**Background**

A consumer toy brand wants a palm-sized camera quadcopter for first-time pilots aged 12 and over. They fly it in living rooms and calm gardens, and often into furniture. A contract toy factory will make it, ready to fly. The factory has plastics, metal, printing, painting and electronics shops, with the usual suppliers of motors, cells, fasteners, textiles and packaging.

**Goals**

- Hover for 0.11 h (6.6 minutes) per charge, on 9.5 W at 3.7 V.
- With a tired cell and warm motors, still lift 1.3 times its own weight.
- Record 640 x 480 video on a removable microSD card (15 x 11 x 1 mm). It carries no other payload.
- Obey its 2.4 GHz handset at 40 m in the open.
- Show the pilot which end is the front, also at dusk.
- Let the owner change the battery without tools.

**Constraints**

- Volume: 50,000 a year.
- Size: at most 145 x 145 mm in plan and 45 mm high, ready to fly.
- Mass: at most 55 g in flight.
- The battery must fit the brand's existing charger, which has a two-pole wire connector of 2.0 mm pitch for a single 3.7 V cell.
- Flying sideways into a flat wall must not bring the blades into contact with it.
- The motors must stop by themselves when a blade is blocked or the signal is lost.
- Standing on a table, it must bear a 30 N press on the top of its body.
- It must survive a fall of 1.5 m onto a wooden floor.
- Use is dry, at 0 to 40 °C, with dust and grass about.
- It must comply with EN 71-1 and EN IEC 62115.

**Design reasoning**

## What 55 grams allows

Two loads act on the structure, and hover sizes the rotors, motors and cell.

- Hover at the mass limit: 55 / 4 = 13.8 g of lift per rotor.
- Hand press: 30 / 4 = 7.5 N at each foot.
- Fall: 0.055 kg x 9.81 x 1.5 m = 0.8 J, usually taken at a corner.

## Lift from four small rotors

**1. Rotors of 55 mm on a 65 mm square.** Neighbouring tips pass 10 mm apart. With the same gaps, 62.5 mm rotors would just fill the 145 mm limit. They need less air power, but for equal lift torque grows with diameter. That is 14 % more torque and 29 % more coil heat, which outweighs the saving. Rotors of 45 mm would have to hover at about 24,000 rpm instead of 16,000, which leaves less speed in reserve.

**2. Direct drive by 7 x 20 mm coreless motors.** Hover takes about 0.65 mN m per rotor, and the motor gives 0.71 mN m per ampere, so it draws about 1 A. Full throttle is about 20,500 rpm, 1.05 mN m and 1.6 A. Lift grows with speed squared: 50 g x (20.5 / 16)² = 82 g, so I count on 80 g. An 8.5 mm can of the same length would add about 13.4 g x ((8.5 / 7)² - 1) = 6.4 g and take the aircraft to 56 g. Gears would add four exposed meshes in dust and grass.

Two bronze bushes in each motor carry the 1 mm shaft, with the blades 4.8 mm above the upper one. Two rotors turn each way, so their torques cancel in hover.

**3. A 380 mAh cell.** Hover draws 9.5 / 3.7 = 2.6 A from the cell. That is less than the motors' 4 x 1 A, because they run at part of its voltage. Over 0.11 h that is 0.28 Ah, or 74 % of the cell. A 300 mAh cell would have to give 94 %. The cell is 17 x 36 x 8 mm and weighs 10.5 g.

## Two boards and a cell in a 31 mm body

**4. A stack of three layers.** The recorder board lies in the belly at z = 9.8 mm, the cell above it from 12.3 to 20.3, and the flight board under the canopy at 23.3. One board with the same total area and 20 mm wide would be about 57 mm long, and the 61 mm body tapers to a point at both ends.

**5. A tunnel for the cell, open at the tail.** A belly door would have to open through the recorder. The cradle's pocket is 17.5 mm wide, 8.7 high and 36.75 long, so the cell may swell by 0.7 mm. A foam pad takes up the length. A sprung tooth 1.4 mm high holds the cell. The owner draws it out by a pull tab of 0.1 mm polyester film, stuck along 15.7 mm of its top. There the cradle's rear strap is parted, so the tab costs no room for swelling. Its free end passes over the plugs and stands 7 mm clear of the canopy, too short to reach the blades. Straps 1 mm thick lie between the pouch and the flight board's screw heads. The cradle also backs the camera and holds the recorder down, which saves their screws.

**6. The camera low in the nose, tilted 10° down.** Its bore in the lower shell is level, so that a straight slide can form it, and the tilted barrel bears on the lower lip.

## Arms that hold motors and hide wires

**7. Two shells that part along the arms.** A lower frame with a small canopy would leave the wires open to grass and fingers. Here each arm closes round them. Each can is pushed between three crush ribs in the upper shell, under a lip that takes the rotor's pull. Ribs in the lower shell stop 0.15 mm short of it, so the shells always close.

Each coil sheds 1² x 0.75 = 0.75 W in hover, so every pod has two tall windows and four small ones. Walls are about 1 mm thick. An arm is narrowest 28 mm from the middle, but at 21 mm it is hardly wider, and there the hand press bends it with 7.5 N x 25 mm = 188 N mm. How the two screwed halves share that is to be tested.

## Keeping blades off the wall

**8. One guard round all four rotors.** Four closed rings would need about 790 mm of band. One outline that dips in between the rotors needs about 520 mm and saves about 1 g. Blade tips clear it by at least 3 mm. Four tabs stand 2 mm above the propeller hubs, so an upturned aircraft rests on them. The collars press onto the motor sockets. The guard is removable, but the propellers must come off first.

## Power, signals and stopping

**9. The plug is the switch.** The charger fixes the 2.0 mm connector. A burst of full throttle draws 6.6 A, above the usual rating of such plugs. Whether it stands short bursts is open until I test the heating, in hover too. An overheated plug can burn a hand or start a fire, so before release the firmware must limit full throttle to 1 s in any 20 s, which shortens such climbs. Otherwise it must hold the throttle to what draws 3 A, which still lifts (3 / 2.6)^(2/3) = 1.1 times the weight. At worst the plug then heats as at a steady √((6.6² + 19 x 3²) / 20) = 3.3 A, a quarter of the heat of unbroken full throttle. If the heating test finds that too hot, the limits get tighter.

**10. Wires soldered, not plugged.**

- Each arm carries two motor leads and two lamp wires, held in two slotted ribs.
- A comb in the canopy grips the power lead, so that a pull spares its joints.
- Three link wires of 75 mm join the boards and let the open shells lie side by side.
- The camera's 24-way ribbon has a slack loop.
- The aerial is 29 mm of wire, a quarter wave, laid round the nose.

**11. Stopping in firmware.** A stalled motor draws 4.6 A through a 5 A switch. The firmware must sense the stall and cut all four motors within 0.2 s. It must also cut them on loss of signal.

## Making 50,000 a year

- **Shells:** ABS, injection moulded and painted. The upper needs no slide. The lower has one for the lens; its tall pod windows are shut-offs with 3° of draft.
- **Cradle:** ABS, injection moulded. Floor and straps alternate, so blades from both mould halves form the tunnel.
- **Guard:** nylon, injection moulded, drafted both ways from its bead.
- **Propellers:** nylon, injection moulded in two hands, orange in front and black behind. Three flats in the bore grip the shaft.
- **Feet and pad:** self-adhesive foam, die-cut.
- **Boards:** FR4, 0.8 mm, reflow soldered.
- **Bought:** motors, cell, pull tab, camera, card and socket, ribbon connector, button, lamps, plugs, and sixteen 1.4 x 4 mm thread-forming screws.

## Putting it together

1. Press the lamps into the upturned upper shell, screw in the flight board and push in the motors. Solder the wires and press them into their clips.
2. Lay the camera and the recorder, with its link wires already soldered on, in the lower shell and lock the ribbon.
3. Stick the pad into the cradle and fix the cradle with four screws.
4. Solder the link wires to the flight board with the shells side by side.
5. Close the shells with ten screws from below.
6. Add the feet, the guard and then the propellers.
7. Stick the pull tab to the cell. Slide in the card and the cell, join the plugs and test in hover.

For repair, unplug the cell and undo the same ten screws. To change a motor, also pull its propeller and unsolder its leads.

## Verdict on each target

- **Size:** met, 130 x 130 x 38.5 mm.
- **Mass:** estimated at 50 g, too close to 55 g to call met until it is weighed.
- **Hover time and power:** time met by calculation, with 26 % of the charge left; to be tested. The motors take about 4 x 1 A x 1.9 V = 7.6 W, boards and lamps 0.9 W, and plug, leads and cell 0.9 W. That is 9.4 W, too near 9.5 W to settle before it is measured.
- **Lift with a tired cell:** estimated at 72 g at 3.5 V with warm coils, 1.4 times the weight, but only for 1 s in any 20 s. Otherwise the plug's limit of 3 A leaves about (3 / 2.7)^(2/3) = 1.07 times, short of the 1.3 asked for. That needs about 2.7 x 1.3^1.5 = 4 A, so it stays open: a plug rated for 4 A must be found, or the brand asked for another charger connector. Both lift figures are to be tested.
- **Video and card:** the camera is rated for 640 x 480 and the microSD socket is there; recording is to be tested.
- **Range of 40 m:** to be tested.
- **Front and rear:** met by day, with orange propellers in front and black ones behind. At dusk there are white lamps in front and red ones behind, but they shine upward; how well they show from below is to be tested.
- **Battery change:** needs no tools, but the pull that frees the catch depends on friction and is to be tested; if it sticks, the tooth's 77° face must lean more. The owner draws the cell out by its pull tab. Without one the leads would take the pull, and a torn lead can short the cell, so spare cells must be sold with the tab on. Whether the tab's bond outlasts the catch is to be tested too.
- **Charger:** two poles, 2.0 mm pitch and a single 3.7 V cell match; housing and polarity must be checked against the brand's charger. The plug's burst current is the weak spot.
- **Blades off a flat wall:** met at rest, with at least 3 mm inside the guard; its give in a hard hit is to be tested.
- **Automatic stop:** the flight board provides for it; the firmware is still to be written and tested.
- **30 N press, 1.5 m fall, 0 to 40 °C:** to be tested. Pods and belly are open to the air, so dry use only. Dust and grass can get in too; if a trial shows harm, the openings need mesh.
- **EN 71-1 and EN IEC 62115:** to be tested.
- **Volume:** 50,000 / 250 days = 200 sets a day, or one in 2.4 minutes of an 8-hour shift, which moulds cycling within a minute meet. The time for hand soldering has to be worked out.

design.py (build123d, millimetres) builds the pieces and their assembly, and ends with product, the parts list, where each made piece names the folder of its shop programs. Its other words: bodies: what moves as one, the first standing still; joins: how the copies of a body hold; joints: a tree, each at 0 in the pose drawn; flexible: thin and springy; cables: drawn only; order: each copy with the way it comes from, and how far; show: about six seconds of the product at work; yearly: how many are made in a year; spec: the ratings, loads, sizes and flows of such a product; turn: leaves its place by turning; drives: what moves each axis; tools: tool points with their payload; balances: it walks, flies, swims or balances. Part 1 of 2:

FILE: design.py
"""Palm-sized camera quadcopter with a propeller guard. Nose toward -y; the aircraft's left side is +x."""
import math
from functools import cache

from build123d import *


# ---- Rotor square. Along an arm, u runs outward from the middle and v across.
HALF_SPAN = 32.5
MOTOR_U = HALF_SPAN * math.sqrt(2)
ROTORS = {  # direction of the arm, sense of turn from above (1 anticlockwise), direction of the blades
    "front left": (-45, -1, 25),
    "front right": (-135, 1, -20),
    "rear right": (135, -1, -45),
    "rear left": (45, 1, 5),
}
ARM_ANGLES = [angle for angle, _, _ in ROTORS.values()]

# ---- Shells
WALL = 1.05
DRAFT = 2
SEAM, NOSE_SEAM = 21.4, 17.7
NOSE_STEP = (12.9, -19, -23.5)  # half width, and y where the seam starts and ends its sweep down
UPPER_SKIRT, LOWER_SKIRT = 16, 23.5  # each skin runs on past the seam to here
ROOT_BLEND, LOWER_BLEND, POD_BLEND, BOSS_BLEND = 2.5, 2.5, 1.5, 0.8
KEEL = (-12, -21, 0.3, 0.9)  # crease up the nose: y where it fades out, y where it is full, height, half width
CANOPY = [  # y, half width, hem z, shoulder x, shoulder z, crown z
    (-27.8, 0.3, 18.1, 0.15, 18.4, 18.6), (-26.6, 1.7, 18.3, 0.6, 19.5, 20.1), (-25.4, 3.8, 18.5, 1.3, 20.5, 21.5),
    (-24, 6.1, 19.0, 2.4, 21.7, 22.7), (-21, 9.2, 20.4, 4.3, 23.7, 24.6), (-18, 11.3, 22.0, 5.6, 25.2, 26.0),
    (-14, 13.3, 22.5, 6.8, 26.5, 27.2), (-9, 14.9, 22.5, 8.0, 27.8, 28.5), (-3, 15.5, 22.5, 8.7, 28.6, 29.3),
    (3, 15.5, 22.5, 8.7, 29.0, 29.6), (9, 14.5, 22.5, 8.0, 29.1, 29.5), (15, 12.4, 22.5, 7.0, 28.5, 28.9),
    (20, 10.1, 22.5, 6.0, 27.6, 27.9), (25, 7.3, 22.5, 4.6, 26.3, 26.6), (30, 4.1, 22.4, 2.7, 24.5, 24.8),
    (32, 2.3, 22.2, 1.5, 23.4, 23.7), (33, 0.5, 21.9, 0.3, 22.3, 22.4)]
ARM_TOP = [  # u, half width, hem z, shoulder v, shoulder z, crown z
    (11, 7.4, 22.4, 2.8, 25.6, 26.2), (16, 4.8, 22.4, 2.1, 25.1, 25.5), (21, 3.4, 22.4, 1.6, 24.9, 25.2), (28, 3.1, 22.4, 1.5, 24.8, 25.1),
    (33, 3.4, 22.4, 1.6, 25.1, 25.4), (37, 4.2, 22.4, 2.1, 25.3, 25.7), (41, 5.7, 22.4, 3.4, 25.1, 25.9), (46, 6.4, 22.4, 4.5, 24.3, 25.2),
    (50, 5.5, 22.4, 3.8, 24.1, 24.7), (54, 3.7, 22.5, 2.7, 23.9, 24.3), (57.3, 2.3, 22.6, 1.8, 23.8, 24.0),
    (58.8, 1.6, 22.5, 1.2, 23.6, 23.7), (59.5, 0.5, 22.2, 0.3, 22.8, 22.9)]
ARM_BOTTOM = [
    (11, 8, 20.6, 4.2, 17.0, 16.8), (16, 5.1, 20.6, 2.6, 18.1, 18.0), (21, 3.6, 20.6, 1.7, 18.8, 18.8), (28, 3.1, 20.6, 1.5, 18.8, 18.8),
    (33, 3.4, 20.6, 1.8, 18.8, 18.8), (37, 4.2, 20.6, 2.4, 18.8, 18.8), (41, 5.7, 20.6, 3.8, 18.9, 18.9), (46, 6.4, 20.6, 4.8, 18.9, 18.9),
    (50, 5.5, 20.5, 4.0, 18.9, 18.9), (54, 3.7, 20.1, 2.9, 18.9, 18.9), (57.3, 2.3, 19.5, 2.1, 18.9, 18.9),
    (58.8, 1.6, 19.5, 1.4, 19.0, 19.0), (59.5, 0.5, 20.1, 0.3, 19.6, 19.6)]
POD = [  # z, inboard u, outboard u, half width, fullness (1 is round)
    (3, 42.1, 49.7, 3.8, 1), (3.4, 41.6, 50.2, 4.2, 1), (4.5, 41.2, 50.5, 4.45, 1), (8, 40.3, 51.4, 4.7, 0.95), (12, 39.1, 52.5, 5.0, 0.88),
    (15.5, 37.7, 53.5, 5.35, 0.8), (18.3, 35.8, 54.4, 5.75, 0.68), (21, 32.5, 55.3, 6.2, 0.5)]
BELLY_STATIONS = (23, 15, 7, -1, -9)
BELLY = [  # z, half width at each station, y of the nose
    (7, 7.3, 8.6, 9.3, 9.7, 9.3, -16.5), (7.4, 7.9, 9.6, 10.4, 10.7, 10.3, -18.8), (8.6, 8.4, 10.6, 11.6, 12, 11.6, -21.2),
    (11, 8.6, 11.5, 12.7, 13.2, 12.8, -23.2), (14.6, 8.7, 11.9, 14, 14.6, 14.1, -25), (16.8, 8.8, 12.2, 14.9, 15.4, 14.9, -25.8),
    (LOWER_SKIRT, 9.0, 12.9, 15.7, 15.9, 15.5, -26.1)]
SCOOP = [  # finger scoop in each flank: y, x at its foot, x under its brow, z of the brow
    (-11.5, 12.4, 14.6, 13.6), (-9, 11.6, 13, 14.8), (-6, 11.8, 13.1, 15.8), (-1, 11.9, 13.3, 16.4), (4, 11.8, 13.1, 16.2), (8, 11.5, 12.9, 15.2), (11, 11.7, 13.6, 14.2)]
SCOOP_FOOT = 8.2
BOW = [(0.85, 0.38), (0.62, 0.74), (0.32, 0.98), (0, 1)]  # shares of the last half width and of the way to the nose
POD_ROOM = [(1, 0.45), (0.9, 0.75), (0.3, 1), (0.1, 1), (0.1, 1), (0.1, 1), (0.2, 1), (0, 1)]  # walls by which each row's inside lies higher, and further in
BELLY_ROOM = [(1, 0), (0.95, 0.4), (0.55, 0.85), (0.25, 1), (0.4, 1), (0.35, 1), (1, 1)]
END_PLAY = 0.15  # under motors and lamps, so that the shells always close
CHANNEL_END = 55.4  # the pod tips are solid beyond this u
EYE = (8.7, -14.3, 2, 3)  # x, y, width, length
SOCKET_D, SOCKET_SEAT, SOCKET_TOP, SOCKET_LIP_D = 8.9, 26.9, 30.7, 4.6
SOCKET_FLAT, SOCKET_DRAFT = 4.2, 1  # the flat faces the lamp, this far from the motor's axis
SOCKET_PLAY, CRUSH, CRUSH_RIB_D, CRUSH_RIB_Z = 0.05, 0.05, 0.8, 24.5  # the bore clears the can, and three ribs grip it
WINDOW_W, WINDOW_Z, WINDOW_SHUT_OFF, WINDOW_DRAFT = 4, (11.7, 20.3), 5.05, 3
GILLS = [[(51.7, 2.7), (54.6, 4.2), (49.9, 6.4)], [(39.5, 2.0), (39.9, 6.0), (35.4, 3.9)]]  # u, v of the small pod windows
VENTS = [  # x, y, corner radius
    [(2.4, 5.4, 0.4), (6.5, 6.0, 1.8), (7.3, 10.7, 0.4), (2.7, 10.1, 1.6)],
    [(1.4, -1.8, 0.4), (6.0, 0.8, 2.2), (6.4, 4.4, 0.4), (1.7, 3.1, 1.8)],
    [(1.9, -14.7, 0.4), (4.6, -13.0, 1.2), (5.2, -7.5, 1), (8.1, -5.1, 1.2), (8.2, -1.6, 0.4), (2.4, -5.9, 1.5)]]
REAR_WALL_Y, TONGUE_TOP, TONGUE_T = 20.3, 12.3, 1.7
TONGUE = [(8.7, 20.5), (6.5, 25.2), (3.8, 29.3), (0, 31.3)]
CARD_NOTCH = (13.8, 18.2, 9.45)  # width, y where it starts, top
BUTTON_Y, BUTTON_NOTCH = 14, (5.4, -9.2, 10.3)  # notch: length, x where it starts, top
LOCATING_U, LOCATING_D, LOCATING_Z = 24.5, 1.3, 19
CLIP_U, CLIP_T, CLIP_SLOT, CLIP_TOP = (29.3, 38.8), 0.8, 1.1, 23.2  # two slotted ribs in each upper arm pinch its wires, clear of the seam

# ---- Screws: 1.4 mm thread-forming, cross-recessed pan head
SCREW_D, SCREW_L, SCREW_HEAD_D, SCREW_HEAD_H = 1.4, 4, 2.7, 1.15
PILOT_D, CLEAR_D, SINK_D, TIP_ROOM = 1.1, 1.7, 2.9, 0.5
POD_SCREW_U, POD_SCREW_Z = (34, 57.3), SEAM + 2 * SCREW_D - SCREW_L  # two diameters of thread in the upper shell
BODY_SCREWS, BODY_SCREW_Z, BODY_BOSS_Z = [(13, -0.7), (-13, -0.7)], 18.9, 20
BOSS_D = 2.9

# ---- Motor: 7 x 20 coreless, 1 mm shaft
MOTOR_D, MOTOR_L, MOTOR_Z = 7, 20, 9.8
SHAFT_D, SHAFT_OUT = 1, 5
CAN_WALL, CAP_FLANGE, CAP_H, STEM_D, STEM_Z, BUSH_D, BUSH_L = 0.35, 0.6, 3, 2.4, 5.2, 2, 1.5
LEAD_V = 1.2  # the two leads leave the end cap this far from the shaft
MOTOR_AMPS = 1.6  # at full throttle

# ---- Propeller
PROP_D, PROP_Z, HUB_D, HUB_H, HUB_BORE = 55, 31.2, 3.7, 5.3, 0.9
HUB_RING = (1.9, 2.6, 0.15)  # groove in the crown: inside and outside diameter, depth
BLADE_Z, BLADE_LAND, BLADE_CAMBER = 3.4, 0.45, 0.025
BLADE = [  # radius, width in plan, angle, thickness
    (0.8, 2.4, 42, 1.4), (3, 3.3, 40, 1.3), (6, 4.7, 33, 1.1), (10, 6.4, 25, 0.9), (14, 7.4, 20, 0.85), (18, 7.7, 16, 0.8),
    (22, 7.2, 14, 0.8), (25, 6.4, 13, 0.8), (PROP_D / 2 + 1, 5.0, 12, 0.75)]
TIP_W, TIP_ROUND = 5.1, 1.2

# ---- Guard
LOBE_R, NOTCH_R, BAND_T, BEAD_OUT, BEAD_H = 31.6, 4.3, 1.0, 0.9, 0.9
BAND_Z, BEAD_Z = (31.9, 35.2), 33.4
NOTCH_Y = HALF_SPAN + math.sqrt((LOBE_R + NOTCH_R) ** 2 - HALF_SPAN ** 2)
COLLAR_D, COLLAR_BORE = 11.2, 9.3
COLLAR_GRIP = 0.08  # three flat lands press this far on the socket, and the collar bends between them: about 20 N on and off
SPOKE, SPOKE_Z = [(1.7, 4.7), (1.0, 18), (-3.5, 31.4)], 28.5  # from the motor's axis; each lobe's second spoke is this one turned 90 degrees
SPOKE_ROOT, SPOKE_END = (3, 2.4), (1.7, 1.8)
LUG = [(0.3, 26.9), (2.3, 29.3), (2.6, 31.1), (2.9, 31.7), (3.5, 32.0), (3.5, 32.6)]  # half width, z
GUSSET = [(1.8, 0.5, 1.35, SPOKE_Z), (0.7, 0.4, 1.15, BEAD_Z + 1.2)]  # inside each lug: reach, half width at nose and at back, z
TAB_FOOT, TAB_TOP_W, TAB_TOP = 10.4, 5.4, 38.5
GUARD_PADS = (-48, -22, 18, 72, 112, 138)  # angles round a lobe

# ---- Lamps, feet, camera
LED_U, LED_D, LED_Z, LED_FLANGE, LED_LEG, LED_PITCH = 53, 3, 21.7, (3.8, 0.7), 1.2, 2.54
FOOT_D, FOOT_H = 7.5, POD[0][0]
LENS_AT, LENS_TILT, LENS_D, LENS_BOSS_D = (0, -25.3, 13.2), 10, 7.6, 9.4
LENS_FLUTES = 8
LENS_BARREL, LENS_HOLDER = 4.5, (8.2, 6.4, 3)
LENS_BACK = LENS_BARREL + LENS_HOLDER[2]

# ---- Inside
BOARD_T = 0.8
FLIGHT_Z, FLIGHT_W, FLIGHT_Y, FLIGHT_CORNER = 23.3, 20, (-13, 15), (2.6, 4)
FLIGHT_SCREWS, FLIGHT_POSTS = [(-1.6, -9.1), (5.8, 12.4)], [(8.9, -1.7), (-8.9, -1.7)]  # the rests bear on the board between its parts
MOTOR_PAD, LAMP_PAD = (11.4, 1.1), (9.2, 2.9)  # u, v of the plus pad and of the cathode's pad toward an anticlockwise rotor
POWER_PADS, AERIAL_PAD = [(-2.2, 13.2), (0.6, 13.2)], (4.6, -12)
COMB_Y, COMB_SLOT, COMB_RAMP = (15.7, 16.7), 1.2, (19, 22.8)  # ramp: y and z of its upper end
LINK_Y, LINK_X = (1.9, 2.9, 3.9), 6.5  # the link's pads lie at +x on the flight board, at -x on the recorder
RECORDER_Z, RECORDER_W, RECORDER_Y, RECORDER_CORNERS = 9.8, 18, (-14.4, 18.2), [(2, 3), (0.7, 1.6)]
RECORDER_PEGS, RECORDER_PADS, PEG_D, PEG_HOLE_D = [(7.7, -5), (7.7, 14.6)], [(-8.2, -9.8), (-8.2, 6.5)], 1.3, 1.5
CARD, CARD_Y = (11, 15, 0.7), 20.2  # microSD: width, length, thickness; y of its rear edge
CARD_SOCKET, CARD_DROP, CARD_PUSH = (13.1, 14, 1.4), 0.8, 0.8  # pushed in by CARD_PUSH, the card springs out 3.3
CARD_SOCKET_Y = CARD_Y - CARD[1] - CARD_PUSH - 0.4
BUTTON, BUTTON_X = (2.6, 4.6, 1.3), -9.4
RIBBON_WAYS, RIBBON_PITCH, RIBBON_NECK, RIBBON_T = 24, 0.5, 8, 0.2
RIBBON_W = (RIBBON_WAYS + 1) * RIBBON_PITCH
RIBBON_PLUG, RIBBON_PLUG_Y, RIBBON_GRIP = (14.2, 3, 1), -10.6, 2  # on top of the recorder, in a window of the cradle's floor
RIBBON_Z, RIBBON_LOOP_Z = RECORDER_Z + BOARD_T + 0.4, 8.6  # it dips between lens and board, which gives 4 mm of slack
BATTERY, BATTERY_Y = (17, 36, 8), -15.5
PULL_TAB, PULL_TAB_X = (5.6, 15.7, 1.8, 19.5, 0.1), 1.1  # width, bond on the cell's top, drop behind it, free end, thickness; beside the cell's leads
CRADLE_WALL, CRADLE_Y = 1, (-12, 15.4)
CRADLE_PLAY, SWELL_ROOM, LENGTH_ROOM = 0.25, 0.7, 0.7  # beside, over and ahead of the cell
MOUTH = (1.2, 0.6, 0.7)  # the tunnel's lead-in: length, flare at each side and at the roof
STRAP_W = 3.6  # the outer straps lie between the cell and the board's screws
CRADLE_STRAPS = [*((y - STRAP_W / 2, y + STRAP_W / 2) for y in (FLIGHT_SCREWS[0][1], 1.6)), (FLIGHT_SCREWS[1][1] - STRAP_W / 2, CRADLE_Y[1] + MOUTH[0])]
CRADLE_SCREWS, CRADLE_EAR_Z, CRADLE_EAR_D = [(x, y) for x in (11.6, -11.6) for y in (6, -6.4)], 17.2, 3.4
STOP_W, STOP_Y, LENS_LIP = 9, BATTERY_Y - LENGTH_ROOM, 1.8  # the cradle's front wall
BATTERY_PAD, BATTERY_PAD_R, BATTERY_PAD_Z = (8, 3, 2), 0.5, 16.7  # soft foam that takes up the cell's length
CATCH_W, CATCH_END = 7.4, 23.4
CATCH_H, CATCH_FACE, CATCH_CREST = 1.4, 77, 0.4  # tooth: height, angle of its holding face, land
CATCH_T, CATCH_SILL = (1.6, 0.75), 5.5  # the arm's thickness at root and tip, and the length of the thick floor that it springs from: 3 N/mm
PLUG_Y, PLUG_PITCH, PLUG_BODY, PLUG_SHROUD, PLUG_DEPTH = 28, 2, (8, 5.4, 3.2), (11, 7, 4.8), 5.5
CRADLE_Z, BATTERY_Z = TONGUE_TOP - CRADLE_WALL, TONGUE_TOP
CRADLE_ROOF = BATTERY_Z + BATTERY[2] + SWELL_ROOM
CRADLE_PARTING = CRADLE_EAR_Z + CRADLE_WALL / 2

UP = (Align.CENTER, Align.CENTER, Align.MIN)
DOWN = (Align.CENTER, Align.CENTER, Align.MAX)
LENS_PLANE = Plane(LENS_AT, x_dir=(1, 0, 0), z_dir=(0, -math.cos(math.radians(LENS_TILT)), -math.sin(math.radians(LENS_TILT))))


# ---- Helpers for drafted features and sculpted skins
def slope(degrees):
    return math.tan(math.radians(degrees))


def mix(a, b, t):
    return tuple(p + (q - p) * t for p, q in zip(a, b))


def both_sides(half):
    """A symmetric outline from its +x half."""
    return [*half, *((-x, y) for x, y in half[::-1] if x)]


def post(at, d, z0, z1, draft=1, mode=Mode.ADD):
    """A round feature of diameter d at z0 that widens by its draft toward z1."""
    wide = d / 2 + abs(z1 - z0) * slope(draft)
    with Locations((*at, min(z0, z1))):
        if draft:
            Cone(*((d / 2, wide) if z1 > z0 else (wide, d / 2)), abs(z1 - z0), align=UP, mode=mode)
        else:
            Cylinder(d / 2, abs(z1 - z0), align=UP, mode=mode)


def rectangle(x, y, z, more=0.0):
    (x0, x1), (y0, y1) = sorted(x), sorted(y)
    return [(x0 - more, y0 - more, z), (x1 + more, y0 - more, z), (x1 + more, y1 + more, z), (x0 - more, y1 + more, z)]


def prism(*rings):
    """A flat-sided solid through polygons with the same number of corners."""
    sides = [[a[k - 1], a[k], b[k], b[k - 1]] for a, b in zip(rings, rings[1:]) for k in range(len(a))]
    return Solid(Shell([Face(Wire.make_polygon(corners)) for corners in (rings[0], *sides, rings[-1])]))


def block(x, y, z0, z1, draft=1, mode=Mode.ADD):
    """A rectangular feature between the pairs x and y at z0 that widens by its draft toward z1."""
    add(prism(rectangle(x, y, z0), rectangle(x, y, z1, abs(z1 - z0) * slope(draft))), mode=mode)


def span(width, middle=0.0):
    return middle - width / 2, middle + width / 2


def fair(rows, count):
    """Rows at even steps, on curves that pass through the given ones and never overshoot them."""
    steps = [math.hypot(b[0] - a[0], max(abs(q - p) for p, q in zip(a[1:], b[1:]))) for a, b in zip(rows, rows[1:])]
    rates = [[(q - p) / h for p, q in zip(a, b)] for a, b, h in zip(rows, rows[1:], steps)]
    slopes = [rates[0], *([2 * p * q / (p + q) if p * q > 0 else 0 for p, q in zip(a, b)] for a, b in zip(rates, rates[1:])), rates[-1]]
    out = []
    for i in range(count):
        s, k = i * sum(steps) / (count - 1), 0
        while k < len(steps) - 1 and s > steps[k]:
            s, k = s - steps[k], k + 1
        t, h = s / steps[k], steps[k]
        out.append(tuple((1 + 2 * t) * (1 - t) ** 2 * a + t * (1 - t) ** 2 * h * p + t * t * (3 - 2 * t) * b + t * t * (t - 1) * h * q
                         for a, b, p, q in zip(rows[k], rows[k + 1], slopes[k], slopes[k + 1])))
    return out


def curve(poles):
    spans = len(poles) - 3
    return Edge.make_bspline(poles, [0] * 3 + [k / spans for k in range(spans + 1)] + [1] * 3, 3)


def closed(poles):
    return Wire([curve(poles), Edge.make_line(poles[-1], poles[0])])


def arched(rows, skirt_z, count=26, keel=None):
    """A skin along x whose sections run from a drafted skirt over hem and shoulder to the crown, where a keel may rise."""
    sections = []
    for x, half, hem, shoulder, high, crown in fair(rows, count):
        up = math.copysign(1, hem - skirt_z)
        skirt = [(half + slope(DRAFT) * abs(hem - z), z) for z in (skirt_z, hem - 1.2 * up, hem - 0.6 * up, hem)]
        corner, top = (shoulder, high), (0, crown)
        side = [*skirt, mix(skirt[-1], corner, 0.3), mix(skirt[-1], corner, 0.8), corner, mix(corner, top, 0.3), top]
        if keel:
            start, full, height, width = keel
            rise = min(max((x - start) / (full - start), 0) * height, height, shoulder / 3)
            side[-1:] = [mix(top, corner, min(width / shoulder, 0.5) * share) for share in (1, 0.5)] + [(0, crown + rise)]
        sections.append(closed([(x, y, z) for y, z in both_sides(side)]))
    return Solid.make_loft(sections)


def arch_inside(rows, start, end):
    """The rows of the room under an arched skin, from x = start to end."""
    fine, out = fair(rows, 200), []
    for a, (x, half, hem, shoulder, high, crown), b in zip(fine, fine[1:], fine[2:]):
        across, down = (WALL * math.hypot(1, (b[k] - a[k]) / (b[0] - a[0])) for k in (1, 5))
        down = math.copysign(down, crown - hem)
        if start <= x <= end:
            out.append((x, half - across, hem - 0.35 * down, max(shoulder - 0.5 * across, 0.35 * (half - across)), high - down, crown - down))
    return [*out[:-6:12], out[-1]]


def pod(rows, count=12):
    """A motor pod: round at the foot, drawn out along the arm at the top."""
    sections = []
    for z, inboard, outboard, half, full in fair(rows, count):
        quarter = [(1, 0), (1, 0.32 * full), (0.75, 0.35 + 0.46 * full), (0.3, 0.98)]
        side = [*((MOTOR_U + (inboard - MOTOR_U) * a, half * b) for a, b in quarter), (MOTOR_U, 1.02 * half),
                *((MOTOR_U + (outboard - MOTOR_U) * a, half * b) for a, b in quarter[::-1])]
        sections.append(Wire([curve([(u, hand * v, z) for u, v in side][::hand]) for hand in (1, -1)]))
    return Solid.make_loft(sections)


def tub(rows, stations=BELLY_STATIONS):
    """The belly, through level outlines."""
    sections = []
    for z, *halves, nose in fair(rows, 17):
        wide, y = halves[-1], stations[-1]
        bow = [(wide * a, y + (nose - y) * b) for a, b in BOW]
        sections.append(closed([(x, y, z) for x, y in both_sides([*zip(halves, stations), *bow])]))
    return Solid.make_loft(sections)


def scoops(deeper=0.0):
    """What the finger scoops take from both flanks; they are open downward."""
    sections = []
    for y, foot, side, brow in fair(SCOOP, 12):
        foot, side, brow = foot - deeper, side - deeper, brow + 0.8 * deeper
        poles = [(foot, SCOOP_FOOT), mix((foot, SCOOP_FOOT), (side, brow - 1.5), 0.5), (side, brow - 1.5), (side + 0.4, brow - 0.3), (side + 1.6, brow), (side + 5, brow + 1)]
        edge = curve([(x, y, z) for x, z in poles])
        corner = (poles[-1][0], y, SCOOP_FOOT)
        sections.append(Wire([edge, Edge.make_line(edge @ 1, corner), Edge.make_line(corner, edge @ 0)]))
    scoop = Solid.make_loft(sections)
    return [scoop, scoop.mirror(Plane.YZ)]


def round_the_arms():
    return Locations(*[Rot(0, 0, angle) for angle in ARM_ANGLES])


def on_arm(angle, u, v, z):
    return tuple(Vector(u, v, z).rotate(Axis.Z, angle))


def about_motor():
    return Plane.XZ.shift_origin((MOTOR_U, 0, 0))


MOTOR_AXIS = Axis((MOTOR_U, 0, 0), (0, 0, 1))


# ---- Upper shell
@cache
def below_seam():
    """All that lies under the seam between the shells."""
    half, start, end = NOSE_STEP
    with BuildPart() as below:
        with Locations((0, 0, SEAM)):
            Box(200, 200, 80, align=DOWN)
        with BuildPart(mode=Mode.SUBTRACT):
            with BuildSketch(Plane.YZ):
                with BuildLine():
                    sweep_up = TangentArc((end, NOSE_SEAM), (start, SEAM), tangent=(1, 0))
                    Polyline(sweep_up @ 1, (start + 0.2, SEAM + 1), (-110, SEAM + 1), (-110, NOSE_SEAM), sweep_up @ 0)
                make_face()
            extrude(amount=half + 1, both=True)
            add(prism(*[rectangle(span(2 * half + (z - SEAM) * slope(10)), (-111, 0), z) for z in (NOSE_SEAM - 1, SEAM + 2)]), mode=Mode.INTERSECT)
    return below.part


@cache
def upper_skin():
    """Canopy, arms and motor sockets as one body."""
    with BuildPart() as arm:
        add(arched(ARM_TOP, UPPER_SKIRT))
        with BuildSketch(about_motor()):  # socket, with a shoulder and a lead-in for the guard's collar
            r, neck = SOCKET_D / 2, SOCKET_TOP - 0.3
            Polygon((0, SEAM + 1), (r + 0.6, SEAM + 1), (r + 0.35, SOCKET_SEAT), (r, SOCKET_SEAT), (r - (neck - SOCKET_SEAT) * slope(SOCKET_DRAFT), neck),
                    (r - 0.2, SOCKET_TOP), (0, SOCKET_TOP), align=None)
        revolve(axis=MOTOR_AXIS)
        fillet(arm.edges().filter_by(GeomType.BSPLINE).filter_by(lambda edge: abs(edge.center().X - MOTOR_U) < SOCKET_D and edge.center().Z > SEAM), 0.7)
        block((MOTOR_U + SOCKET_FLAT, MOTOR_U + SOCKET_D), span(SOCKET_D), SOCKET_SEAT, SOCKET_TOP + 1, SOCKET_DRAFT, mode=Mode.SUBTRACT)
    with BuildPart() as bump:  # over the tip screw
        post((POD_SCREW_U[1], 0), 2.5, POD_SCREW_Z + SCREW_L + TIP_ROOM + 0.7, SEAM + 1, draft=3)
        fillet(bump.edges().sort_by(Axis.Z)[-1], 0.9)
    with BuildPart() as skin:
        add(arched(CANOPY, UPPER_SKIRT, 34, KEEL), rotation=(0, 0, 90))
        with round_the_arms():
            add(arm.part)
        fillet(skin.edges().filter_by(at_arm_root), ROOT_BLEND)
        with round_the_arms():
            add(bump.part)
    return skin.part


def at_arm_root(edge, side=1):
    """An edge between body and arm, above the seam or (side -1) below it."""
    x, y, z = edge.center()
    return 12 < math.hypot(x, y) < 20 and abs(abs(x) - abs(y)) < 5 and side * (z - SEAM) > 0


@cache
def upper_openings():
    """Shaft holes, lamp holes and the two eyes."""
    x, y, width, length = EYE
    with BuildPart() as holes:
        with BuildSketch(Plane.XY.offset(SEAM + 1)):
            with Locations((x, y), (-x, y)):
                SlotOverall(length, width, rotation=90)
        extrude(amount=8)
        for angle in ARM_ANGLES:
            post(on_arm(angle, MOTOR_U, 0, 0)[:2], SOCKET_LIP_D, MOTOR_Z + MOTOR_L - 0.5, SOCKET_TOP + 1)
            post(on_arm(angle, LED_U, 0, 0)[:2], LED_D - 0.04, LED_Z, SOCKET_SEAT, draft=0)
    return holes.part


@cache
def upper_inside():
    """What is taken from the upper skin: all below the seam, and the room with its bosses, pins and bores."""
    bore, board_top, can_top = MOTOR_D / 2 + SOCKET_PLAY, FLIGHT_Z + BOARD_T, MOTOR_Z + MOTOR_L
    with BuildPart() as rib:  # its pointed end leads the can in
        post((0, 0), CRUSH_RIB_D, can_top + 0.1, CRUSH_RIB_Z + 1, draft=-0.6)
        post((0, 0), CRUSH_RIB_D / 2, CRUSH_RIB_Z, CRUSH_RIB_Z + 1.05, draft=8)
    with BuildPart() as clip:
        block(span(CLIP_T), span(12), SEAM + 0.1, SOCKET_TOP)
        add(prism(*[rectangle(span(3), span(CLIP_SLOT + more), z) for z, more in ((SEAM, 0.7), (SEAM + 0.5, 0.04), (CLIP_TOP, 0))]), mode=Mode.SUBTRACT)
    with BuildPart() as channel:
        add(arched(arch_inside(ARM_TOP, 11.5, CHANNEL_END), UPPER_SKIRT + 1, 16))
        block((MOTOR_U + 2.6, CHANNEL_END + 1), span(14), LED_Z + LED_FLANGE[1], SOCKET_TOP, draft=3, mode=Mode.SUBTRACT)  # seat of the lamp's flange
        with BuildSketch(about_motor()):  # bore for the 7 mm can, with its lead-in
            Polygon((0, SEAM - 1), (bore + 0.35, SEAM - 1), (bore + 0.2, 25), (bore + 0.06, SOCKET_SEAT), (bore, can_top), (0, can_top), align=None)
        revolve(axis=MOTOR_AXIS)
        with Locations((MOTOR_U, 0)), PolarLocations(MOTOR_D / 2 - CRUSH + CRUSH_RIB_D / 2, 3):
            add(rib.part, mode=Mode.SUBTRACT)
        with Locations(*[(u, 0) for u in CLIP_U]):
            add(clip.part, mode=Mode.SUBTRACT)
        post((POD_SCREW_U[0], 0), BOSS_D - 0.1, SEAM - 0.5, SOCKET_TOP, mode=Mode.SUBTRACT)
    with BuildPart() as inside:
        add(arched(arch_inside(CANOPY, -24.8, 31.4), UPPER_SKIRT - 1, 24), rotation=(0, 0, 90))
        with round_the_arms():
            add(channel.part)
        for x, y in BODY_SCREWS:
            block((x, 2 * x), span(BOSS_D - 0.6, y), SEAM - 0.5, SOCKET_TOP, mode=Mode.SUBTRACT)
        add(below_seam())
        with BuildPart(mode=Mode.SUBTRACT):  # bosses, rests and locating pins
            for at in FLIGHT_SCREWS:
                post(at, BOSS_D, board_top, SOCKET_TOP)
            for x, y in FLIGHT_POSTS:
                block((x, 1.4 * x), span(0.9, y), board_top, SOCKET_TOP)
            for at in BODY_SCREWS:
                post(at, BOSS_D, BODY_BOSS_Z, SOCKET_TOP)
            for angle in ARM_ANGLES:
                pin = on_arm(angle, LOCATING_U, 0, 0)[:2]
                post(pin, LOCATING_D - 0.3, LOCATING_Z, LOCATING_Z + 0.3, draft=math.degrees(math.atan(0.5)))
                post(pin, LOCATING_D, LOCATING_Z + 0.3, SOCKET_TOP, draft=0.7)
            left, right = (x for x, _ in POWER_PADS)  # a comb grips the power lead, so that a pull spares its solder joints
            block((left - 2, right + 2), COMB_Y, SEAM + 0.5, SOCKET_TOP)
            for x in (left - 1.35, right + 1.35):  # its two braces are ramps that lead the cell's nose down into the cradle
                add(prism(*[rectangle(span(1 + (z - SEAM) * slope(1.5), x), (COMB_Y[0] + 0.1 - (z - SEAM) * slope(0.6), y), z)
                            for y, z in ((COMB_Y[0] + 0.6, SEAM - 0.1), COMB_RAMP, (COMB_RAMP[0] + 0.2, SOCKET_TOP))]))
            for x in (left, right):
                block(span(COMB_SLOT, x), (COMB_Y[0] - 1, COMB_Y[1] + 1), FLIGHT_Z, SEAM - 1, mode=Mode.SUBTRACT)
        with BuildPart():  # pilot holes
            screws = [*((at, FLIGHT_Z) for at in FLIGHT_SCREWS), *((at, BODY_SCREW_Z) for at in BODY_SCREWS), *((at, POD_SCREW_Z) for at in POD_SCREWS)]
            for at, z in screws:
                post(at, PILOT_D, z + SCREW_L + TIP_ROOM, UPPER_SKIRT, draft=0)
    return inside.part


POD_SCREWS = [on_arm(angle, u, 0, 0)[:2] for angle in ARM_ANGLES for u in POD_SCREW_U]


@cache
def make_upper_shell():
    with BuildPart() as shell:
        add(upper_skin())
        add(upper_inside(), mode=Mode.SUBTRACT)
        add(upper_openings(), mode=Mode.SUBTRACT)
    return shell.part


# ---- Lower shell
@cache
def above_lower_rim():
    """All that lies over the lower shell, whose sides stop at the battery's opening."""
    with BuildPart() as above:
        with Locations((0, 0, FOOT_H)):
            Box(180, 180, 60, align=UP)
        add(below_seam(), mode=Mode.SUBTRACT)
        block(span(22.8), (REAR_WALL_Y - 0.3, 38), TONGUE_TOP, SEAM + 1, draft=5)
    return above.part


@cache
def lower_skin():
    """Belly, lens boss, tongue, arms and pods as one body."""
    with BuildPart() as arm:
        add(arched(ARM_BOTTOM, LOWER_SKIRT))
        add(pod(POD))
        fillet(arm.edges().filter_by(lambda edge: abs(edge.center().X - MOTOR_U) < MOTOR_D and ARM_BOTTOM[0][-1] < edge.center().Z < SEAM), POD_BLEND)
    with BuildPart() as boss:
        for depth, radius in ((0, LENS_BOSS_D / 2), (6, LENS_BOSS_D / 2 + 0.9)):
            with BuildSketch(LENS_PLANE.offset(-depth)):
                with BuildLine():
                    ThreePointArc((-radius, 0), (0, -radius), (radius, 0))
                    Polyline((radius, 0), (radius + 0.9, 5), (-radius - 0.9, 5), (-radius, 0))
                make_face()
        loft()
        with BuildSketch(Plane.XY.offset(LOWER_SKIRT)):  # its cheeks follow the pointed nose
            Polygon(*both_sides([(0, -27.7), (9, -22.4), (9, -10)]), align=None)
        extrude(amount=-20, taper=1, mode=Mode.INTERSECT)
    with BuildPart() as skin:
        add(tub(BELLY))
        with round_the_arms():
            add(arm.part)
        split(bisect_by=Plane.XY.offset(SEAM + 0.5), keep=Keep.BOTTOM)
        fillet(skin.edges().filter_by(lambda edge: at_arm_root(edge, -1)), LOWER_BLEND)
        add(scoops(), mode=Mode.SUBTRACT)
        block(span(26), (REAR_WALL_Y + 0.2, 40), LOWER_SKIRT + 1, FOOT_H, mode=Mode.SUBTRACT)
        with BuildSketch(Plane.XY.offset(TONGUE_TOP - TONGUE_T)):
            with BuildLine():
                edge = Spline(*both_sides(TONGUE))
                Polyline(edge @ 1, (-TONGUE[0][0], REAR_WALL_Y - 0.8), (TONGUE[0][0], REAR_WALL_Y - 0.8), edge @ 0)
            make_face()
        extrude(amount=TONGUE_T + 0.5)
        add(boss.part)
        fillet(skin.edges().filter_by(under_lens_boss), BOSS_BLEND)
    return skin.part


def under_lens_boss(edge):
    x, y, z = edge.center()
    return abs(x) < 1 and LENS_AT[1] + 2 < y < BELLY[0][-1] and z < LENS_AT[2]


@cache
def lower_shut_offs():
    """The parts of the inside that pass right through the lower skin: the pod windows' sills and the slot for the battery catch."""
    with BuildPart() as window:
        block(span(WINDOW_W - 0.6, MOTOR_U), span(2 * WINDOW_SHUT_OFF), WINDOW_Z[0], SEAM + 1, WINDOW_DRAFT)
    with BuildPart() as blades:
        with round_the_arms():
            add(window.part)
        with BuildSketch(Plane.XY.offset(BATTERY_Z - CATCH_T[1] - CATCH_H + 0.25)):
            with Locations((0, CATCH_END + 0.4)):
                RectangleRounded(CATCH_W + 0.8, 6.5, 0.8, align=(Align.CENTER, Align.MAX))
        extrude(amount=3, taper=-3)
    return blades.part


@cache
def lower_openings():
    """Vents, windows, notches and screw seats, all open from below."""
    shut_off = WINDOW_SHUT_OFF + (WINDOW_Z[1] - WINDOW_Z[0]) * slope(WINDOW_DRAFT)
    with BuildPart() as arm:
        for hand in (1, -1):
            block(span(WINDOW_W, MOTOR_U), (hand * shut_off, hand * 9), WINDOW_Z[1], WINDOW_Z[0] - 1, WINDOW_DRAFT)
            with BuildSketch(Plane.XY.offset(MOTOR_Z)):
                for gill in GILLS:
                    Polygon(*[(u, hand * v) for u, v in gill][::hand], align=None)
            extrude(amount=WINDOW_Z[1] - MOTOR_Z, dir=(0, 0, 1), taper=1)
        for u in POD_SCREW_U:
            post((u, 0), SINK_D, POD_SCREW_Z, WINDOW_Z[0])
            post((u, 0), CLEAR_D, SEAM, POD_SCREW_Z - 1, draft=0)
        post((LOCATING_U, 0), LOCATING_D + 0.7, LOCATING_Z + 0.2, LOCATING_Z - 2, draft=10)
        post((LOCATING_U, 0), LOCATING_D + 0.25, SEAM - 0.5, LOCATING_Z - 1, draft=0)
    with BuildPart() as holes:
        with BuildSketch(Plane.XY.offset(BELLY[0][0] - 1)):
            for vent in VENTS:
                with BuildLine():
                    FilletPolyline(*[corner[:2] for corner in vent], radius=[corner[2] for corner in vent], close=True)
                make_face()
            mirror(about=Plane.YZ)
        extrude(amount=WALL + 1.4, dir=(0, 0, 1))
        block(span(CARD_NOTCH[0]), (CARD_NOTCH[1], REAR_WALL_Y + 2), CARD_NOTCH[2], FOOT_H)
        block((BUTTON_NOTCH[1], -14), span(BUTTON_NOTCH[0], BUTTON_Y), BUTTON_NOTCH[2], FOOT_H)
        for at in BODY_SCREWS:
            post(at, SINK_D + 0.2, BODY_SCREW_Z, FOOT_H, draft=0.6)
            post(at, CLEAR_D, BODY_BOSS_Z + 0.5, BODY_SCREW_Z - 1, draft=0)
        with round_the_arms():
            add(arm.part)
    return holes.part


def lens_bore():
    """The tilted barrel bears on its lower lip. It is level, so that a straight slide forms it"""
    with BuildPart() as bore:
        with Locations(Plane.XZ * Pos(0, LENS_AT[2] + 0.15, -LENS_AT[1] - LENS_BARREL - 1.2)):
            Cone(LENS_D / 2 + 0.08, LENS_D / 2 + 0.2, 9, align=UP)
    return bore.part


@cache
def lower_inside():
    """What is taken from the lower skin: all above its rim, and the room with its seats and bosses."""
    floor, can = BELLY[0][0], MOTOR_D / 2
    with BuildPart() as rib:  # three of these lead in, centre and back the motor's lower end
        block((2.2, 8), span(1.1), MOTOR_Z - END_PLAY, FOOT_H)
        add(prism(*[rectangle((can + gap, 8), span(width), MOTOR_Z + up) for gap, width, up in ((0, 1.06, -0.5), (0.02, 1, 1), (0.35, 0.98, 1.6))]))
    with BuildPart() as channel:
        add(arched(arch_inside(ARM_BOTTOM, 11.5, CHANNEL_END), LOWER_SKIRT + 0.5, 16))
        add(pod([(z + lift * WALL, inboard + 1.2 * inset * WALL, outboard - 1.1 * inset * WALL, half - inset * WALL, full)
                 for (z, inboard, outboard, half, full), (lift, inset) in zip(POD, POD_ROOM)]))
        with BuildPart(mode=Mode.SUBTRACT):
            with Locations((MOTOR_U, 0)), PolarLocations(0, 3):
                add(rib.part)
            block(span(SINK_D + 1.4, POD_SCREW_U[0]), span(12), SEAM - 0.3, WINDOW_Z[0])  # bridge and boss for the inboard screw
            post((POD_SCREW_U[0], 0), BOSS_D + 0.1, SEAM + 0.5, SEAM - 1)
    with BuildPart() as inside:
        add(tub([(z + lift * WALL, *(half - inset * WALL for half in halves), nose + 1.15 * inset * WALL)
                 for (z, *halves, nose), (lift, inset) in zip(BELLY, BELLY_ROOM)]))
        add(scoops(WALL), mode=Mode.SUBTRACT)
        with round_the_arms():
            add(channel.part)
        with BuildPart(mode=Mode.SUBTRACT):
            block(span(30), (REAR_WALL_Y - WALL, 30), TONGUE_TOP, FOOT_H)
            for x, y in BODY_SCREWS:
                post((x, y), SINK_D + 2, BODY_BOSS_Z, floor, draft=0.6)
                block((x, 2 * x), span(SINK_D + 1.2, y), BODY_BOSS_Z, floor)
            for x, y in CRADLE_SCREWS:
                post((x, y), BOSS_D, CRADLE_EAR_Z, floor, draft=0.6)
                block((x, 2 * x), span(BOSS_D - 0.9, y), CRADLE_EAR_Z, floor)
            for x, y in RECORDER_PEGS + RECORDER_PADS:
                block((x - math.copysign(0.8, x), 2 * x), span(PEG_D + 0.2, y), RECORDER_Z, floor)
            for at in RECORDER_PEGS:
                post(at, PEG_D, RECORDER_Z + BOARD_T + 0.3, RECORDER_Z - 0.5)
            for hand in (1, -1):  # cheeks that hold the lens module square
                block((hand * 3, hand * 5.3), (-27, -18.6), LENS_AT[2] + 0.5, floor)
        with BuildPart():
            with BuildSketch(LENS_PLANE.offset(-LENS_BARREL)):
                with Locations((0, 0.1)):  # the holder sits on the floor of this pocket
                    Rectangle(LENS_HOLDER[0] + 0.2, LENS_HOLDER[1] + 0.2)
            extrude(amount=-LENS_HOLDER[2] - 1)
            block((BUTTON_NOTCH[1] - 0.05, 0), span(BUTTON_NOTCH[0], BUTTON_Y), RECORDER_Z - BUTTON[2] - 0.15, RECORDER_Z)  # room for the button's body
            for at in CRADLE_SCREWS:
                post(at, PILOT_D, CRADLE_EAR_Z + CRADLE_WALL - SCREW_L - TIP_ROOM, SEAM, draft=0)
        add(above_lower_rim())
        add(lower_shut_offs())
        for angle in ARM_ANGLES:  # a stud between each lamp's legs keeps it up in its hole
            post(on_arm(angle, LED_U, 0, 0)[:2], 1.2, LED_Z - END_PLAY, WINDOW_Z[0], mode=Mode.SUBTRACT)
    return inside.part


@cache
def make_lower_shell():
    with BuildPart() as shell:
        add(lower_skin())
        add(lower_inside(), mode=Mode.SUBTRACT)
        add(lower_openings(), mode=Mode.SUBTRACT)
        add(lens_bore(), mode=Mode.SUBTRACT)
    return shell.part


def stop_face(z):
    """The y of the front wall's inside, which leans forward with the back of the lens module."""
    return STOP_Y - (z - BATTERY_Z) * slope(LENS_TILT)


@cache
def cradle_rooms():
    """The battery's tunnel, as the part that is open upward (over the floor and the catch) and the part that is open downward (under the straps)."""
    half, top, middle = BATTERY[0] / 2 + CRADLE_PLAY, SEAM + 2, BATTERY_Z + BATTERY[2] / 2

    def level(y0, y1, z, way, start):
        lean = way * (z - middle) * slope(3)
        return rectangle(span(2 * (half + abs(z - start) * slope(0.6))), (stop_face(z) if y0 == STOP_Y else y0 - lean, y1 + lean), z)

    ends = [STOP_Y, *(y for strap in CRADLE_STRAPS for y in strap), CATCH_END + 2]
    gaps = list(zip(ends[::2], ends[1::2]))
    with BuildPart() as lane:  # the rear strap is parted over the catch's arm
        block(span(CATCH_W + 0.3), (ends[-3] - 1, ends[-2] + 1), BATTERY_Z, top, draft=3)
    with BuildPart() as upward:
        add([prism(*[level(y0, y1, z, 1, BATTERY_Z) for z in (BATTERY_Z, top)]) for y0, y1 in gaps])
        add(lane.part)
        for y0, y1 in gaps[:-1]:  # the sides are cut down between the straps
            add(prism(*[rectangle(span(30), (y0 - (z - middle) * slope(3), y1 + (z - middle) * slope(3)), z) for z in (CRADLE_EAR_Z + CRADLE_WALL, top)]))
    with BuildPart() as downward:
        add([prism(*[level(y0, y1, z, -1, CRADLE_ROOF) for z in (RECORDER_Z, CRADLE_ROOF)]) for y0, y1 in CRADLE_STRAPS])
        length, aside, up = MOUTH
        add(prism(*[[(x, CRADLE_Y[1] + (share - 1) * length, z) for x, z in
                     both_sides([(half + share * aside + (CRADLE_ROOF + share * up - z) * slope(0.6), z) for z in (RECORDER_Z, CRADLE_ROOF + share * up)])]
                    for share in (-0.3, 1.3)]))
        add(lane.part, mode=Mode.SUBTRACT)
    return upward.part, downward.part

@cache
def make_cradle():
    half, top = BATTERY[0] / 2 + CRADLE_PLAY + CRADLE_WALL, CRADLE_ROOF + CRADLE_WALL
    rear, crest = BATTERY_Y + BATTERY[1] + 0.05, BATTERY_Z + CATCH_H
    root = CRADLE_STRAPS[-1][0] - 0.45
    with BuildPart() as wall:  # stops the cell at its foot, backs the lens module, and holds it down by a lip
        lip, corner, back = (tuple(LENS_PLANE.from_local_coords((0, up, out - LENS_BACK)))[1:]
                             for up, out in ((LENS_HOLDER[1] / 2, LENS_LIP), (LENS_HOLDER[1] / 2, 0), (-0.3, 0)))
        head = corner[1] + CRADLE_WALL
        with BuildSketch(Plane.YZ):
            Polygon((STOP_Y + 0.5, CRADLE_Z), (STOP_Y + 0.5, BATTERY_Z), (STOP_Y, BATTERY_Z), (stop_face(head), head), (lip[0], head - 0.3), lip, corner, back,
                    (STOP_Y - 1.05, BATTERY_Z + 1), (STOP_Y - 0.7, CRADLE_Z + 0.4), (STOP_Y - 0.3, CRADLE_Z), align=None)
        extrude(amount=STOP_W, both=True)
        add(prism(*[rectangle(span(STOP_W - 2 * abs(z - CRADLE_PARTING) * slope(1)), (-30, 0), z) for z in (RECORDER_Z, CRADLE_PARTING, top)]), mode=Mode.INTERSECT)
    with BuildPart() as cradle:
        add(prism(*[rectangle(span(2 * (half + more - edge)), CRADLE_Y, z, more) for z, more, edge in
                    ((CRADLE_Z, 0, 0), (CRADLE_PARTING, 0.07, 0), (top - 0.4, 0.02, -0.05), (top, 0.01, 0.3))]))
        with BuildSketch(Plane.XY.offset(CRADLE_Z)):  # floor under the cell's nose
            Polygon(*both_sides([(STOP_W / 2 - 0.3, STOP_Y + 0.2), (half - CRADLE_WALL - 0.2, CRADLE_Y[0] - 1), (half - CRADLE_WALL - 0.2, CRADLE_Y[0] + 0.5)]), align=None)
        extrude(amount=CRADLE_WALL, dir=(0, 0, 1))
        with BuildSketch(Plane.XY.offset(CRADLE_EAR_Z)):  # ears
            for x, y in CRADLE_SCREWS:
                with Locations((x, y)):
                    Circle(CRADLE_EAR_D / 2)
                with Locations((x - math.copysign(1.1, x), y)):
                    Rectangle(2.2, CRADLE_EAR_D)
        extrude(amount=CRADLE_WALL)
        block(span(2 * half - 0.2), (root - CATCH_SILL, root), BATTERY_Z - CATCH_T[0], CRADLE_Z + 0.1, draft=3)
        for room in cradle_rooms():
            add(room, mode=Mode.SUBTRACT)
        add(wall.part)
        for at in CRADLE_SCREWS:
            post(at, CLEAR_D, CRADLE_EAR_Z - 1, SEAM, draft=0, mode=Mode.SUBTRACT)
        with BuildSketch(Plane.YZ) as catch:  # spring catch behind the cell, with a ramp for each way
            tooth, (thick, thin) = rear + CATCH_H / slope(CATCH_FACE), (BATTERY_Z - t for t in CATCH_T)
            Polygon((root, thick), (RECORDER_Y[1], thin), (CATCH_END, thin), (CATCH_END, BATTERY_Z),
                    (tooth + CATCH_CREST, crest), (tooth, crest), (rear, BATTERY_Z), (root, BATTERY_Z), align=None)
            fillet(catch.vertices().group_by(Axis.Y)[-1], 0.2)
        extrude(amount=CATCH_W / 2, both=True)
        fillet(cradle.edges().filter_by(Axis.Z).group_by(Axis.Y)[-1], 0.5)
        for x in (5.5, -5.5):  # studs that hold the recorder down
            for y in (CRADLE_STRAPS[0][1] + 2, CRADLE_STRAPS[-1][0] - 1.3):
                post((x, y), 1.4, RECORDER_Z + BOARD_T, CRADLE_Z + 0.2, draft=3)
    return cradle.part


def make_battery_pad():
    with BuildPart() as pad:
        with BuildSketch():
            RectangleRounded(*BATTERY_PAD[:2], BATTERY_PAD_R)
        extrude(amount=BATTERY_PAD[2])
    return pad.part


# ---- Guard
def band_section(z0, z1):
    """Offsets and heights of the guard's wall, which has its draft both ways from the bead."""
    heights = [z0, *([BEAD_Z] if z0 < BEAD_Z < z1 else []), z1]
    side = [(BAND_T / 2 - abs(z - BEAD_Z) * slope(1), z) for z in heights]
    return both_sides(side)


def spoke_planes():
    """Five sections along a spoke's arc; the last lies in the band."""
    arc = Edge.make_three_point_arc(*[(x, y, SPOKE_Z) for x, y in SPOKE])
    ways = [*(arc % (k / 4) for k in range(4)), Vector(*SPOKE[-1]).normalized()]
    return [Plane(arc @ (k / 4), x_dir=Vector(0, 0, 1).cross(way), z_dir=way) for k, way in enumerate(ways)]


@cache
def make_guard():
    meet = math.degrees(math.atan2(NOTCH_Y - HALF_SPAN, HALF_SPAN))  # where lobe and notch are tangent
    notches = [(-HALF_SPAN, NOTCH_Y - HALF_SPAN), (NOTCH_Y - HALF_SPAN, -HALF_SPAN)]
    with BuildSketch() as section:
        Polygon(*band_section(*BAND_Z), align=None)
        with Locations((BEAD_OUT / 2, BEAD_Z)):
            Rectangle(BEAD_OUT, BEAD_H)
        fillet(section.vertices().group_by(Axis.X)[-1], 0.3)
        fillet(section.vertices().group_by(Axis.Y)[-1], 0.25)

    def upright(angle, radius, origin=(0, 0), inward=False):
        out = Vector(1, 0).rotate(Axis.Z, angle)
        across = -out if inward else out
        return Plane(Vector(*origin) + out * radius, x_dir=across, z_dir=across.cross(Vector(0, 0, 1)))

    def on_band(outline, z0, z1, angle):
        with BuildPart() as feature:
            with BuildSketch(upright(angle - 15, LOBE_R)):
                Polygon(*band_section(z0, z1), align=None)
            revolve(axis=Axis.Z, revolution_arc=30)
            with BuildSketch(Plane.YZ.rotated((0, 0, angle))):
                Polygon(*both_sides(outline), align=None)
            extrude(amount=LOBE_R + 2, mode=Mode.INTERSECT)
        return feature.part

    with BuildPart() as spoke:
        for k, plane in enumerate(spoke_planes()):
            width, height = mix(SPOKE_END, SPOKE_ROOT, (1 - k / 4) ** 2)
            with BuildSketch(plane):
                Polygon(*both_sides([(0.2, -height / 2), (width / 2, -0.25), (width / 2, 0.25), (0.2, height / 2)]), align=None)
        loft()
    with BuildPart() as gusset:
        for reach, nose, back, z in GUSSET:
            with BuildSketch(Plane.XY.offset(z)):
                Polygon((LOBE_R - reach, -nose), (LOBE_R - 0.3, -back), (LOBE_R - 0.3, back), (LOBE_R - reach, nose), align=None)
        loft()
    with BuildPart() as land:  # with its lead-in
        add(prism(*[rectangle((gap, 2), span(5), z) for gap, z in
                    ((0.25, SOCKET_SEAT - 0.1), (-0.6 * slope(SOCKET_DRAFT), SOCKET_SEAT + 0.6), (-5 * slope(SOCKET_DRAFT), SOCKET_SEAT + 5))]))
    with BuildPart() as bore:
        post((0, 0), COLLAR_BORE - 0.1, SOCKET_TOP + 0.5, SOCKET_SEAT - 0.1, SOCKET_DRAFT)
        for angle, reach in ((0, SOCKET_FLAT), (120, SOCKET_D / 2), (240, SOCKET_D / 2)):
            with Locations(Rot(0, 0, angle) * Pos(reach - COLLAR_GRIP, 0)):
                add(land.part, mode=Mode.SUBTRACT)
    spoke_angle = math.degrees(math.atan2(SPOKE[-1][1], SPOKE[-1][0]))
    with BuildPart() as lobe:  # about the rear left motor
        with BuildSketch(upright(meet - 90, LOBE_R)):
            add(section.sketch)
        revolve(axis=Axis.Z, revolution_arc=270 - 2 * meet)
        for centre, start in zip(notches, (-90, 90 + meet)):
            with BuildSketch(upright(start, NOTCH_R, centre, inward=True)):
                add(section.sketch)
            revolve(axis=Axis((*centre, 0), (0, 0, 1)), revolution_arc=90 - meet)
        add(on_band([(TAB_FOOT / 2, BAND_Z[1] - 0.6), (TAB_FOOT / 2, BAND_Z[1]), (TAB_TOP_W / 2, TAB_TOP)], BEAD_Z + 0.6, TAB_TOP + 1, 45))
        with BuildSketch(upright(45 - 11, LOBE_R)):  # ledge and rib outside the tab
            with Locations((0.85, BEAD_Z)):
                RectangleRounded(1.7, BEAD_H + 0.2, 0.3)
        revolve(axis=Axis.Z, revolution_arc=22)
        add(prism(*[rectangle((LOBE_R, LOBE_R + out), span(width), z) for out, width, z in ((1.5, 1.1, BEAD_Z), (1, 0.9, TAB_TOP - 0.1))]), rotation=(0, 0, 45))
        for turn in (0, -90):
            add(on_band(LUG, LUG[0][1] - 1, BEAD_Z - 0.6, spoke_angle + turn))
            add(spoke.part, rotation=(0, 0, turn))
            add(gusset.part, rotation=(0, 0, spoke_angle + turn))
        with BuildSketch(Plane.XZ):  # collar
            Polygon((0, SOCKET_SEAT), (COLLAR_D / 2 - 0.08, SOCKET_SEAT), (COLLAR_D / 2, SPOKE_Z), (COLLAR_D / 2 - 0.05, SOCKET_TOP - 0.2),
                    (COLLAR_D / 2 - 0.25, SOCKET_TOP), (0, SOCKET_TOP), align=None)
        revolve(axis=Axis.Z)
        add(bore.part, rotation=(0, 0, 45), mode=Mode.SUBTRACT)
    with BuildPart() as guard:
        with Locations((HALF_SPAN, HALF_SPAN)):
            add(lobe.part)
        mirror(about=Plane.YZ)
        mirror(about=Plane.XZ)
        with BuildSketch(Plane.XY.offset(BEAD_Z - BEAD_H / 2 - 0.1)):  # ejector pads on the bead
            with PolarLocations(NOTCH_Y, 4):
                with PolarLocations(NOTCH_R - 0.85, 3, 120, 180):
                    Circle(0.75)
            with Locations(*[(sx * (HALF_SPAN + (LOBE_R + 0.5) * math.cos(a)), sy * (HALF_SPAN + (LOBE_R + 0.5) * math.sin(a)))
                             for sx in (1, -1) for sy in (1, -1) for a in map(math.radians, GUARD_PADS)]):
                Circle(0.7)
        extrude(amount=BEAD_H + 0.2)
    return guard.part


# ---- Propellers
def blade_loft(hand, outline, rows=BLADE):
    """A body along the +x blade; outline gives each section's edges from the blade's cambered middle line."""
    sections = []
    for r, width, angle, thick in fair(rows, 12):
        def middle(half, lift=0.0, bulge=0.0):
            rise, sag = slope(angle), BLADE_CAMBER * half ** 2
            return [(r, hand * y, BLADE_Z + y * rise + z + lift) for y, z in ((-half, -sag), (0, sag + 2 * bulge), (half, -sag))]
        sections.append(Wire(outline(middle, width, thick)))
    return Solid.make_loft(sections)


def aerofoil(middle, width, thick):
    over, under = (middle(width / 2, way * BLADE_LAND / 2, way * (thick - BLADE_LAND) / 2) for way in (1, -1))
    return [Edge.make_bezier(*over), Edge.make_line(over[-1], under[-1]), Edge.make_bezier(*under[::-1]), Edge.make_line(under[0], over[0])]


@cache
def propeller(hand):
    """Two blades on a hub; hand 1 lifts when it turns anticlockwise."""
    with BuildPart() as blade:
        add(blade_loft(hand, aerofoil))
        with BuildSketch(Plane.XY.offset(-1)) as plan:  # squared tip with round corners
            Polygon(*[(x, y) for y, x in both_sides([(7, 0), (7, PROP_D / 2 - 5), (TIP_W / 2, PROP_D / 2 - 0.1)])], align=None)
            fillet(plan.vertices().group_by(Axis.X)[-1], TIP_ROUND)
        extrude(amount=HUB_H + 2, dir=(0, 0, 1), mode=Mode.INTERSECT)
    with BuildPart() as prop:
        with BuildSketch(Plane.XZ) as hub:
            Polygon((0, 0), (HUB_D / 2 - 0.06, 0), (HUB_D / 2, BLADE_Z), (HUB_D / 2 - 0.05, HUB_H), (0, HUB_H), align=None)
            fillet(hub.vertices().group_by(Axis.Y)[-1].sort_by(Axis.X)[-1], 0.4)
            inner, outer, depth = HUB_RING
            Polygon((inner / 2, HUB_H), ((inner + outer) / 4, HUB_H - depth), (outer / 2, HUB_H), align=None, mode=Mode.SUBTRACT)
        revolve(axis=Axis.Z)
        with PolarLocations(0, 2):
            add(blade.part)
        with BuildSketch():  # three crush ribs grip the 1 mm shaft, and spare the hub's wall
            Circle(SHAFT_D / 2 + 0.05)
            RegularPolygon(HUB_BORE / 2, 3, major_radius=False, mode=Mode.INTERSECT)
        extrude(amount=MOTOR_Z + MOTOR_L + SHAFT_OUT - PROP_Z, mode=Mode.SUBTRACT)
        Cone(HUB_BORE / 2 + 0.35, HUB_BORE / 2 - 0.05, 0.4, align=UP, mode=Mode.SUBTRACT)
    return prop.part


def make_propeller_anticlockwise():
    return propeller(1)


def make_propeller_clockwise():
    return propeller(-1)


# ---- Feet and boards
def make_foot():
    with BuildPart() as foot:
        Cylinder(FOOT_D / 2, FOOT_H, align=UP)
    return foot.part


def board_outline(width, ends, corner, rear_corner):
    half, (front, rear) = width / 2, ends
    return both_sides([(half - corner[0], front), (half, front + corner[1]), (half, rear - rear_corner[1]), (half - rear_corner[0], rear)])


FLIGHT_OUTLINE = board_outline(FLIGHT_W, FLIGHT_Y, FLIGHT_CORNER, FLIGHT_CORNER)
RECORDER_OUTLINE = board_outline(RECORDER_W, RECORDER_Y, *RECORDER_CORNERS)


def make_flight_board():
    with BuildPart() as board:
        with BuildSketch():
            Polygon(*FLIGHT_OUTLINE, align=None)
            with Locations(*FLIGHT_SCREWS):
                Circle(CLEAR_D / 2, mode=Mode.SUBTRACT)
        extrude(amount=BOARD_T)
    return board.part


def make_recorder_board():
    with BuildPart() as board:
        with BuildSketch():
            Polygon(*RECORDER_OUTLINE, align=None)
            with Locations(*RECORDER_PEGS):
                Circle(PEG_HOLE_D / 2, mode=Mode.SUBTRACT)
        extrude(amount=BOARD_T)
    return board.part


# ---- Bought parts
def make_screw():
    with BuildPart() as screw:
        with BuildSketch(Plane.XZ) as profile:
            Polygon((0, -SCREW_L), (0.15, -SCREW_L), (SCREW_D / 2, 1.1 - SCREW_L), (SCREW_D / 2, 0), (SCREW_HEAD_D / 2, 0),
                    (SCREW_HEAD_D / 2, SCREW_HEAD_H), (0, SCREW_HEAD_H), align=None)
            fillet(profile.vertices().group_by(Axis.Y)[-1].sort_by(Axis.X)[-1], 0.5)
        revolve(axis=Axis.Z)
        for plane in (Plane.XZ, Plane.YZ):  # cross recess
            with BuildSketch(plane):
                Polygon(*both_sides([(0.3, 0.35), (0.8, SCREW_HEAD_H)]), align=None)
            extrude(amount=0.18, both=True, mode=Mode.SUBTRACT)
    return screw.part


def turned(*corners):
    with BuildPart() as part:
        with BuildSketch(Plane.XZ):
            Polygon(*corners, align=None)
        revolve(axis=Axis.Z)
    return part.part


def make_motor_can():
    """Drawn steel can with the stem that carries the magnet and both bushes; z = 0 is the back of the end cap."""
    r = MOTOR_D / 2
    return turned((r, CAP_FLANGE), (r, MOTOR_L - 0.2), (r - 0.2, MOTOR_L), (BUSH_D / 2, MOTOR_L), (BUSH_D / 2, STEM_Z), (STEM_D / 2, STEM_Z),
                  (STEM_D / 2, MOTOR_L - 0.5), (r - CAN_WALL, MOTOR_L - 0.5), (r - CAN_WALL, CAP_FLANGE))


def make_motor_magnet():
    return turned((STEM_D / 2, STEM_Z), (2.5, STEM_Z), (2.5, MOTOR_L - 1.5), (STEM_D / 2, MOTOR_L - 1.5))


def make_motor_bush():
    return turned((SHAFT_D / 2 + 0.02, 0), (BUSH_D / 2, 0), (BUSH_D / 2, BUSH_L), (SHAFT_D / 2 + 0.02, BUSH_L))
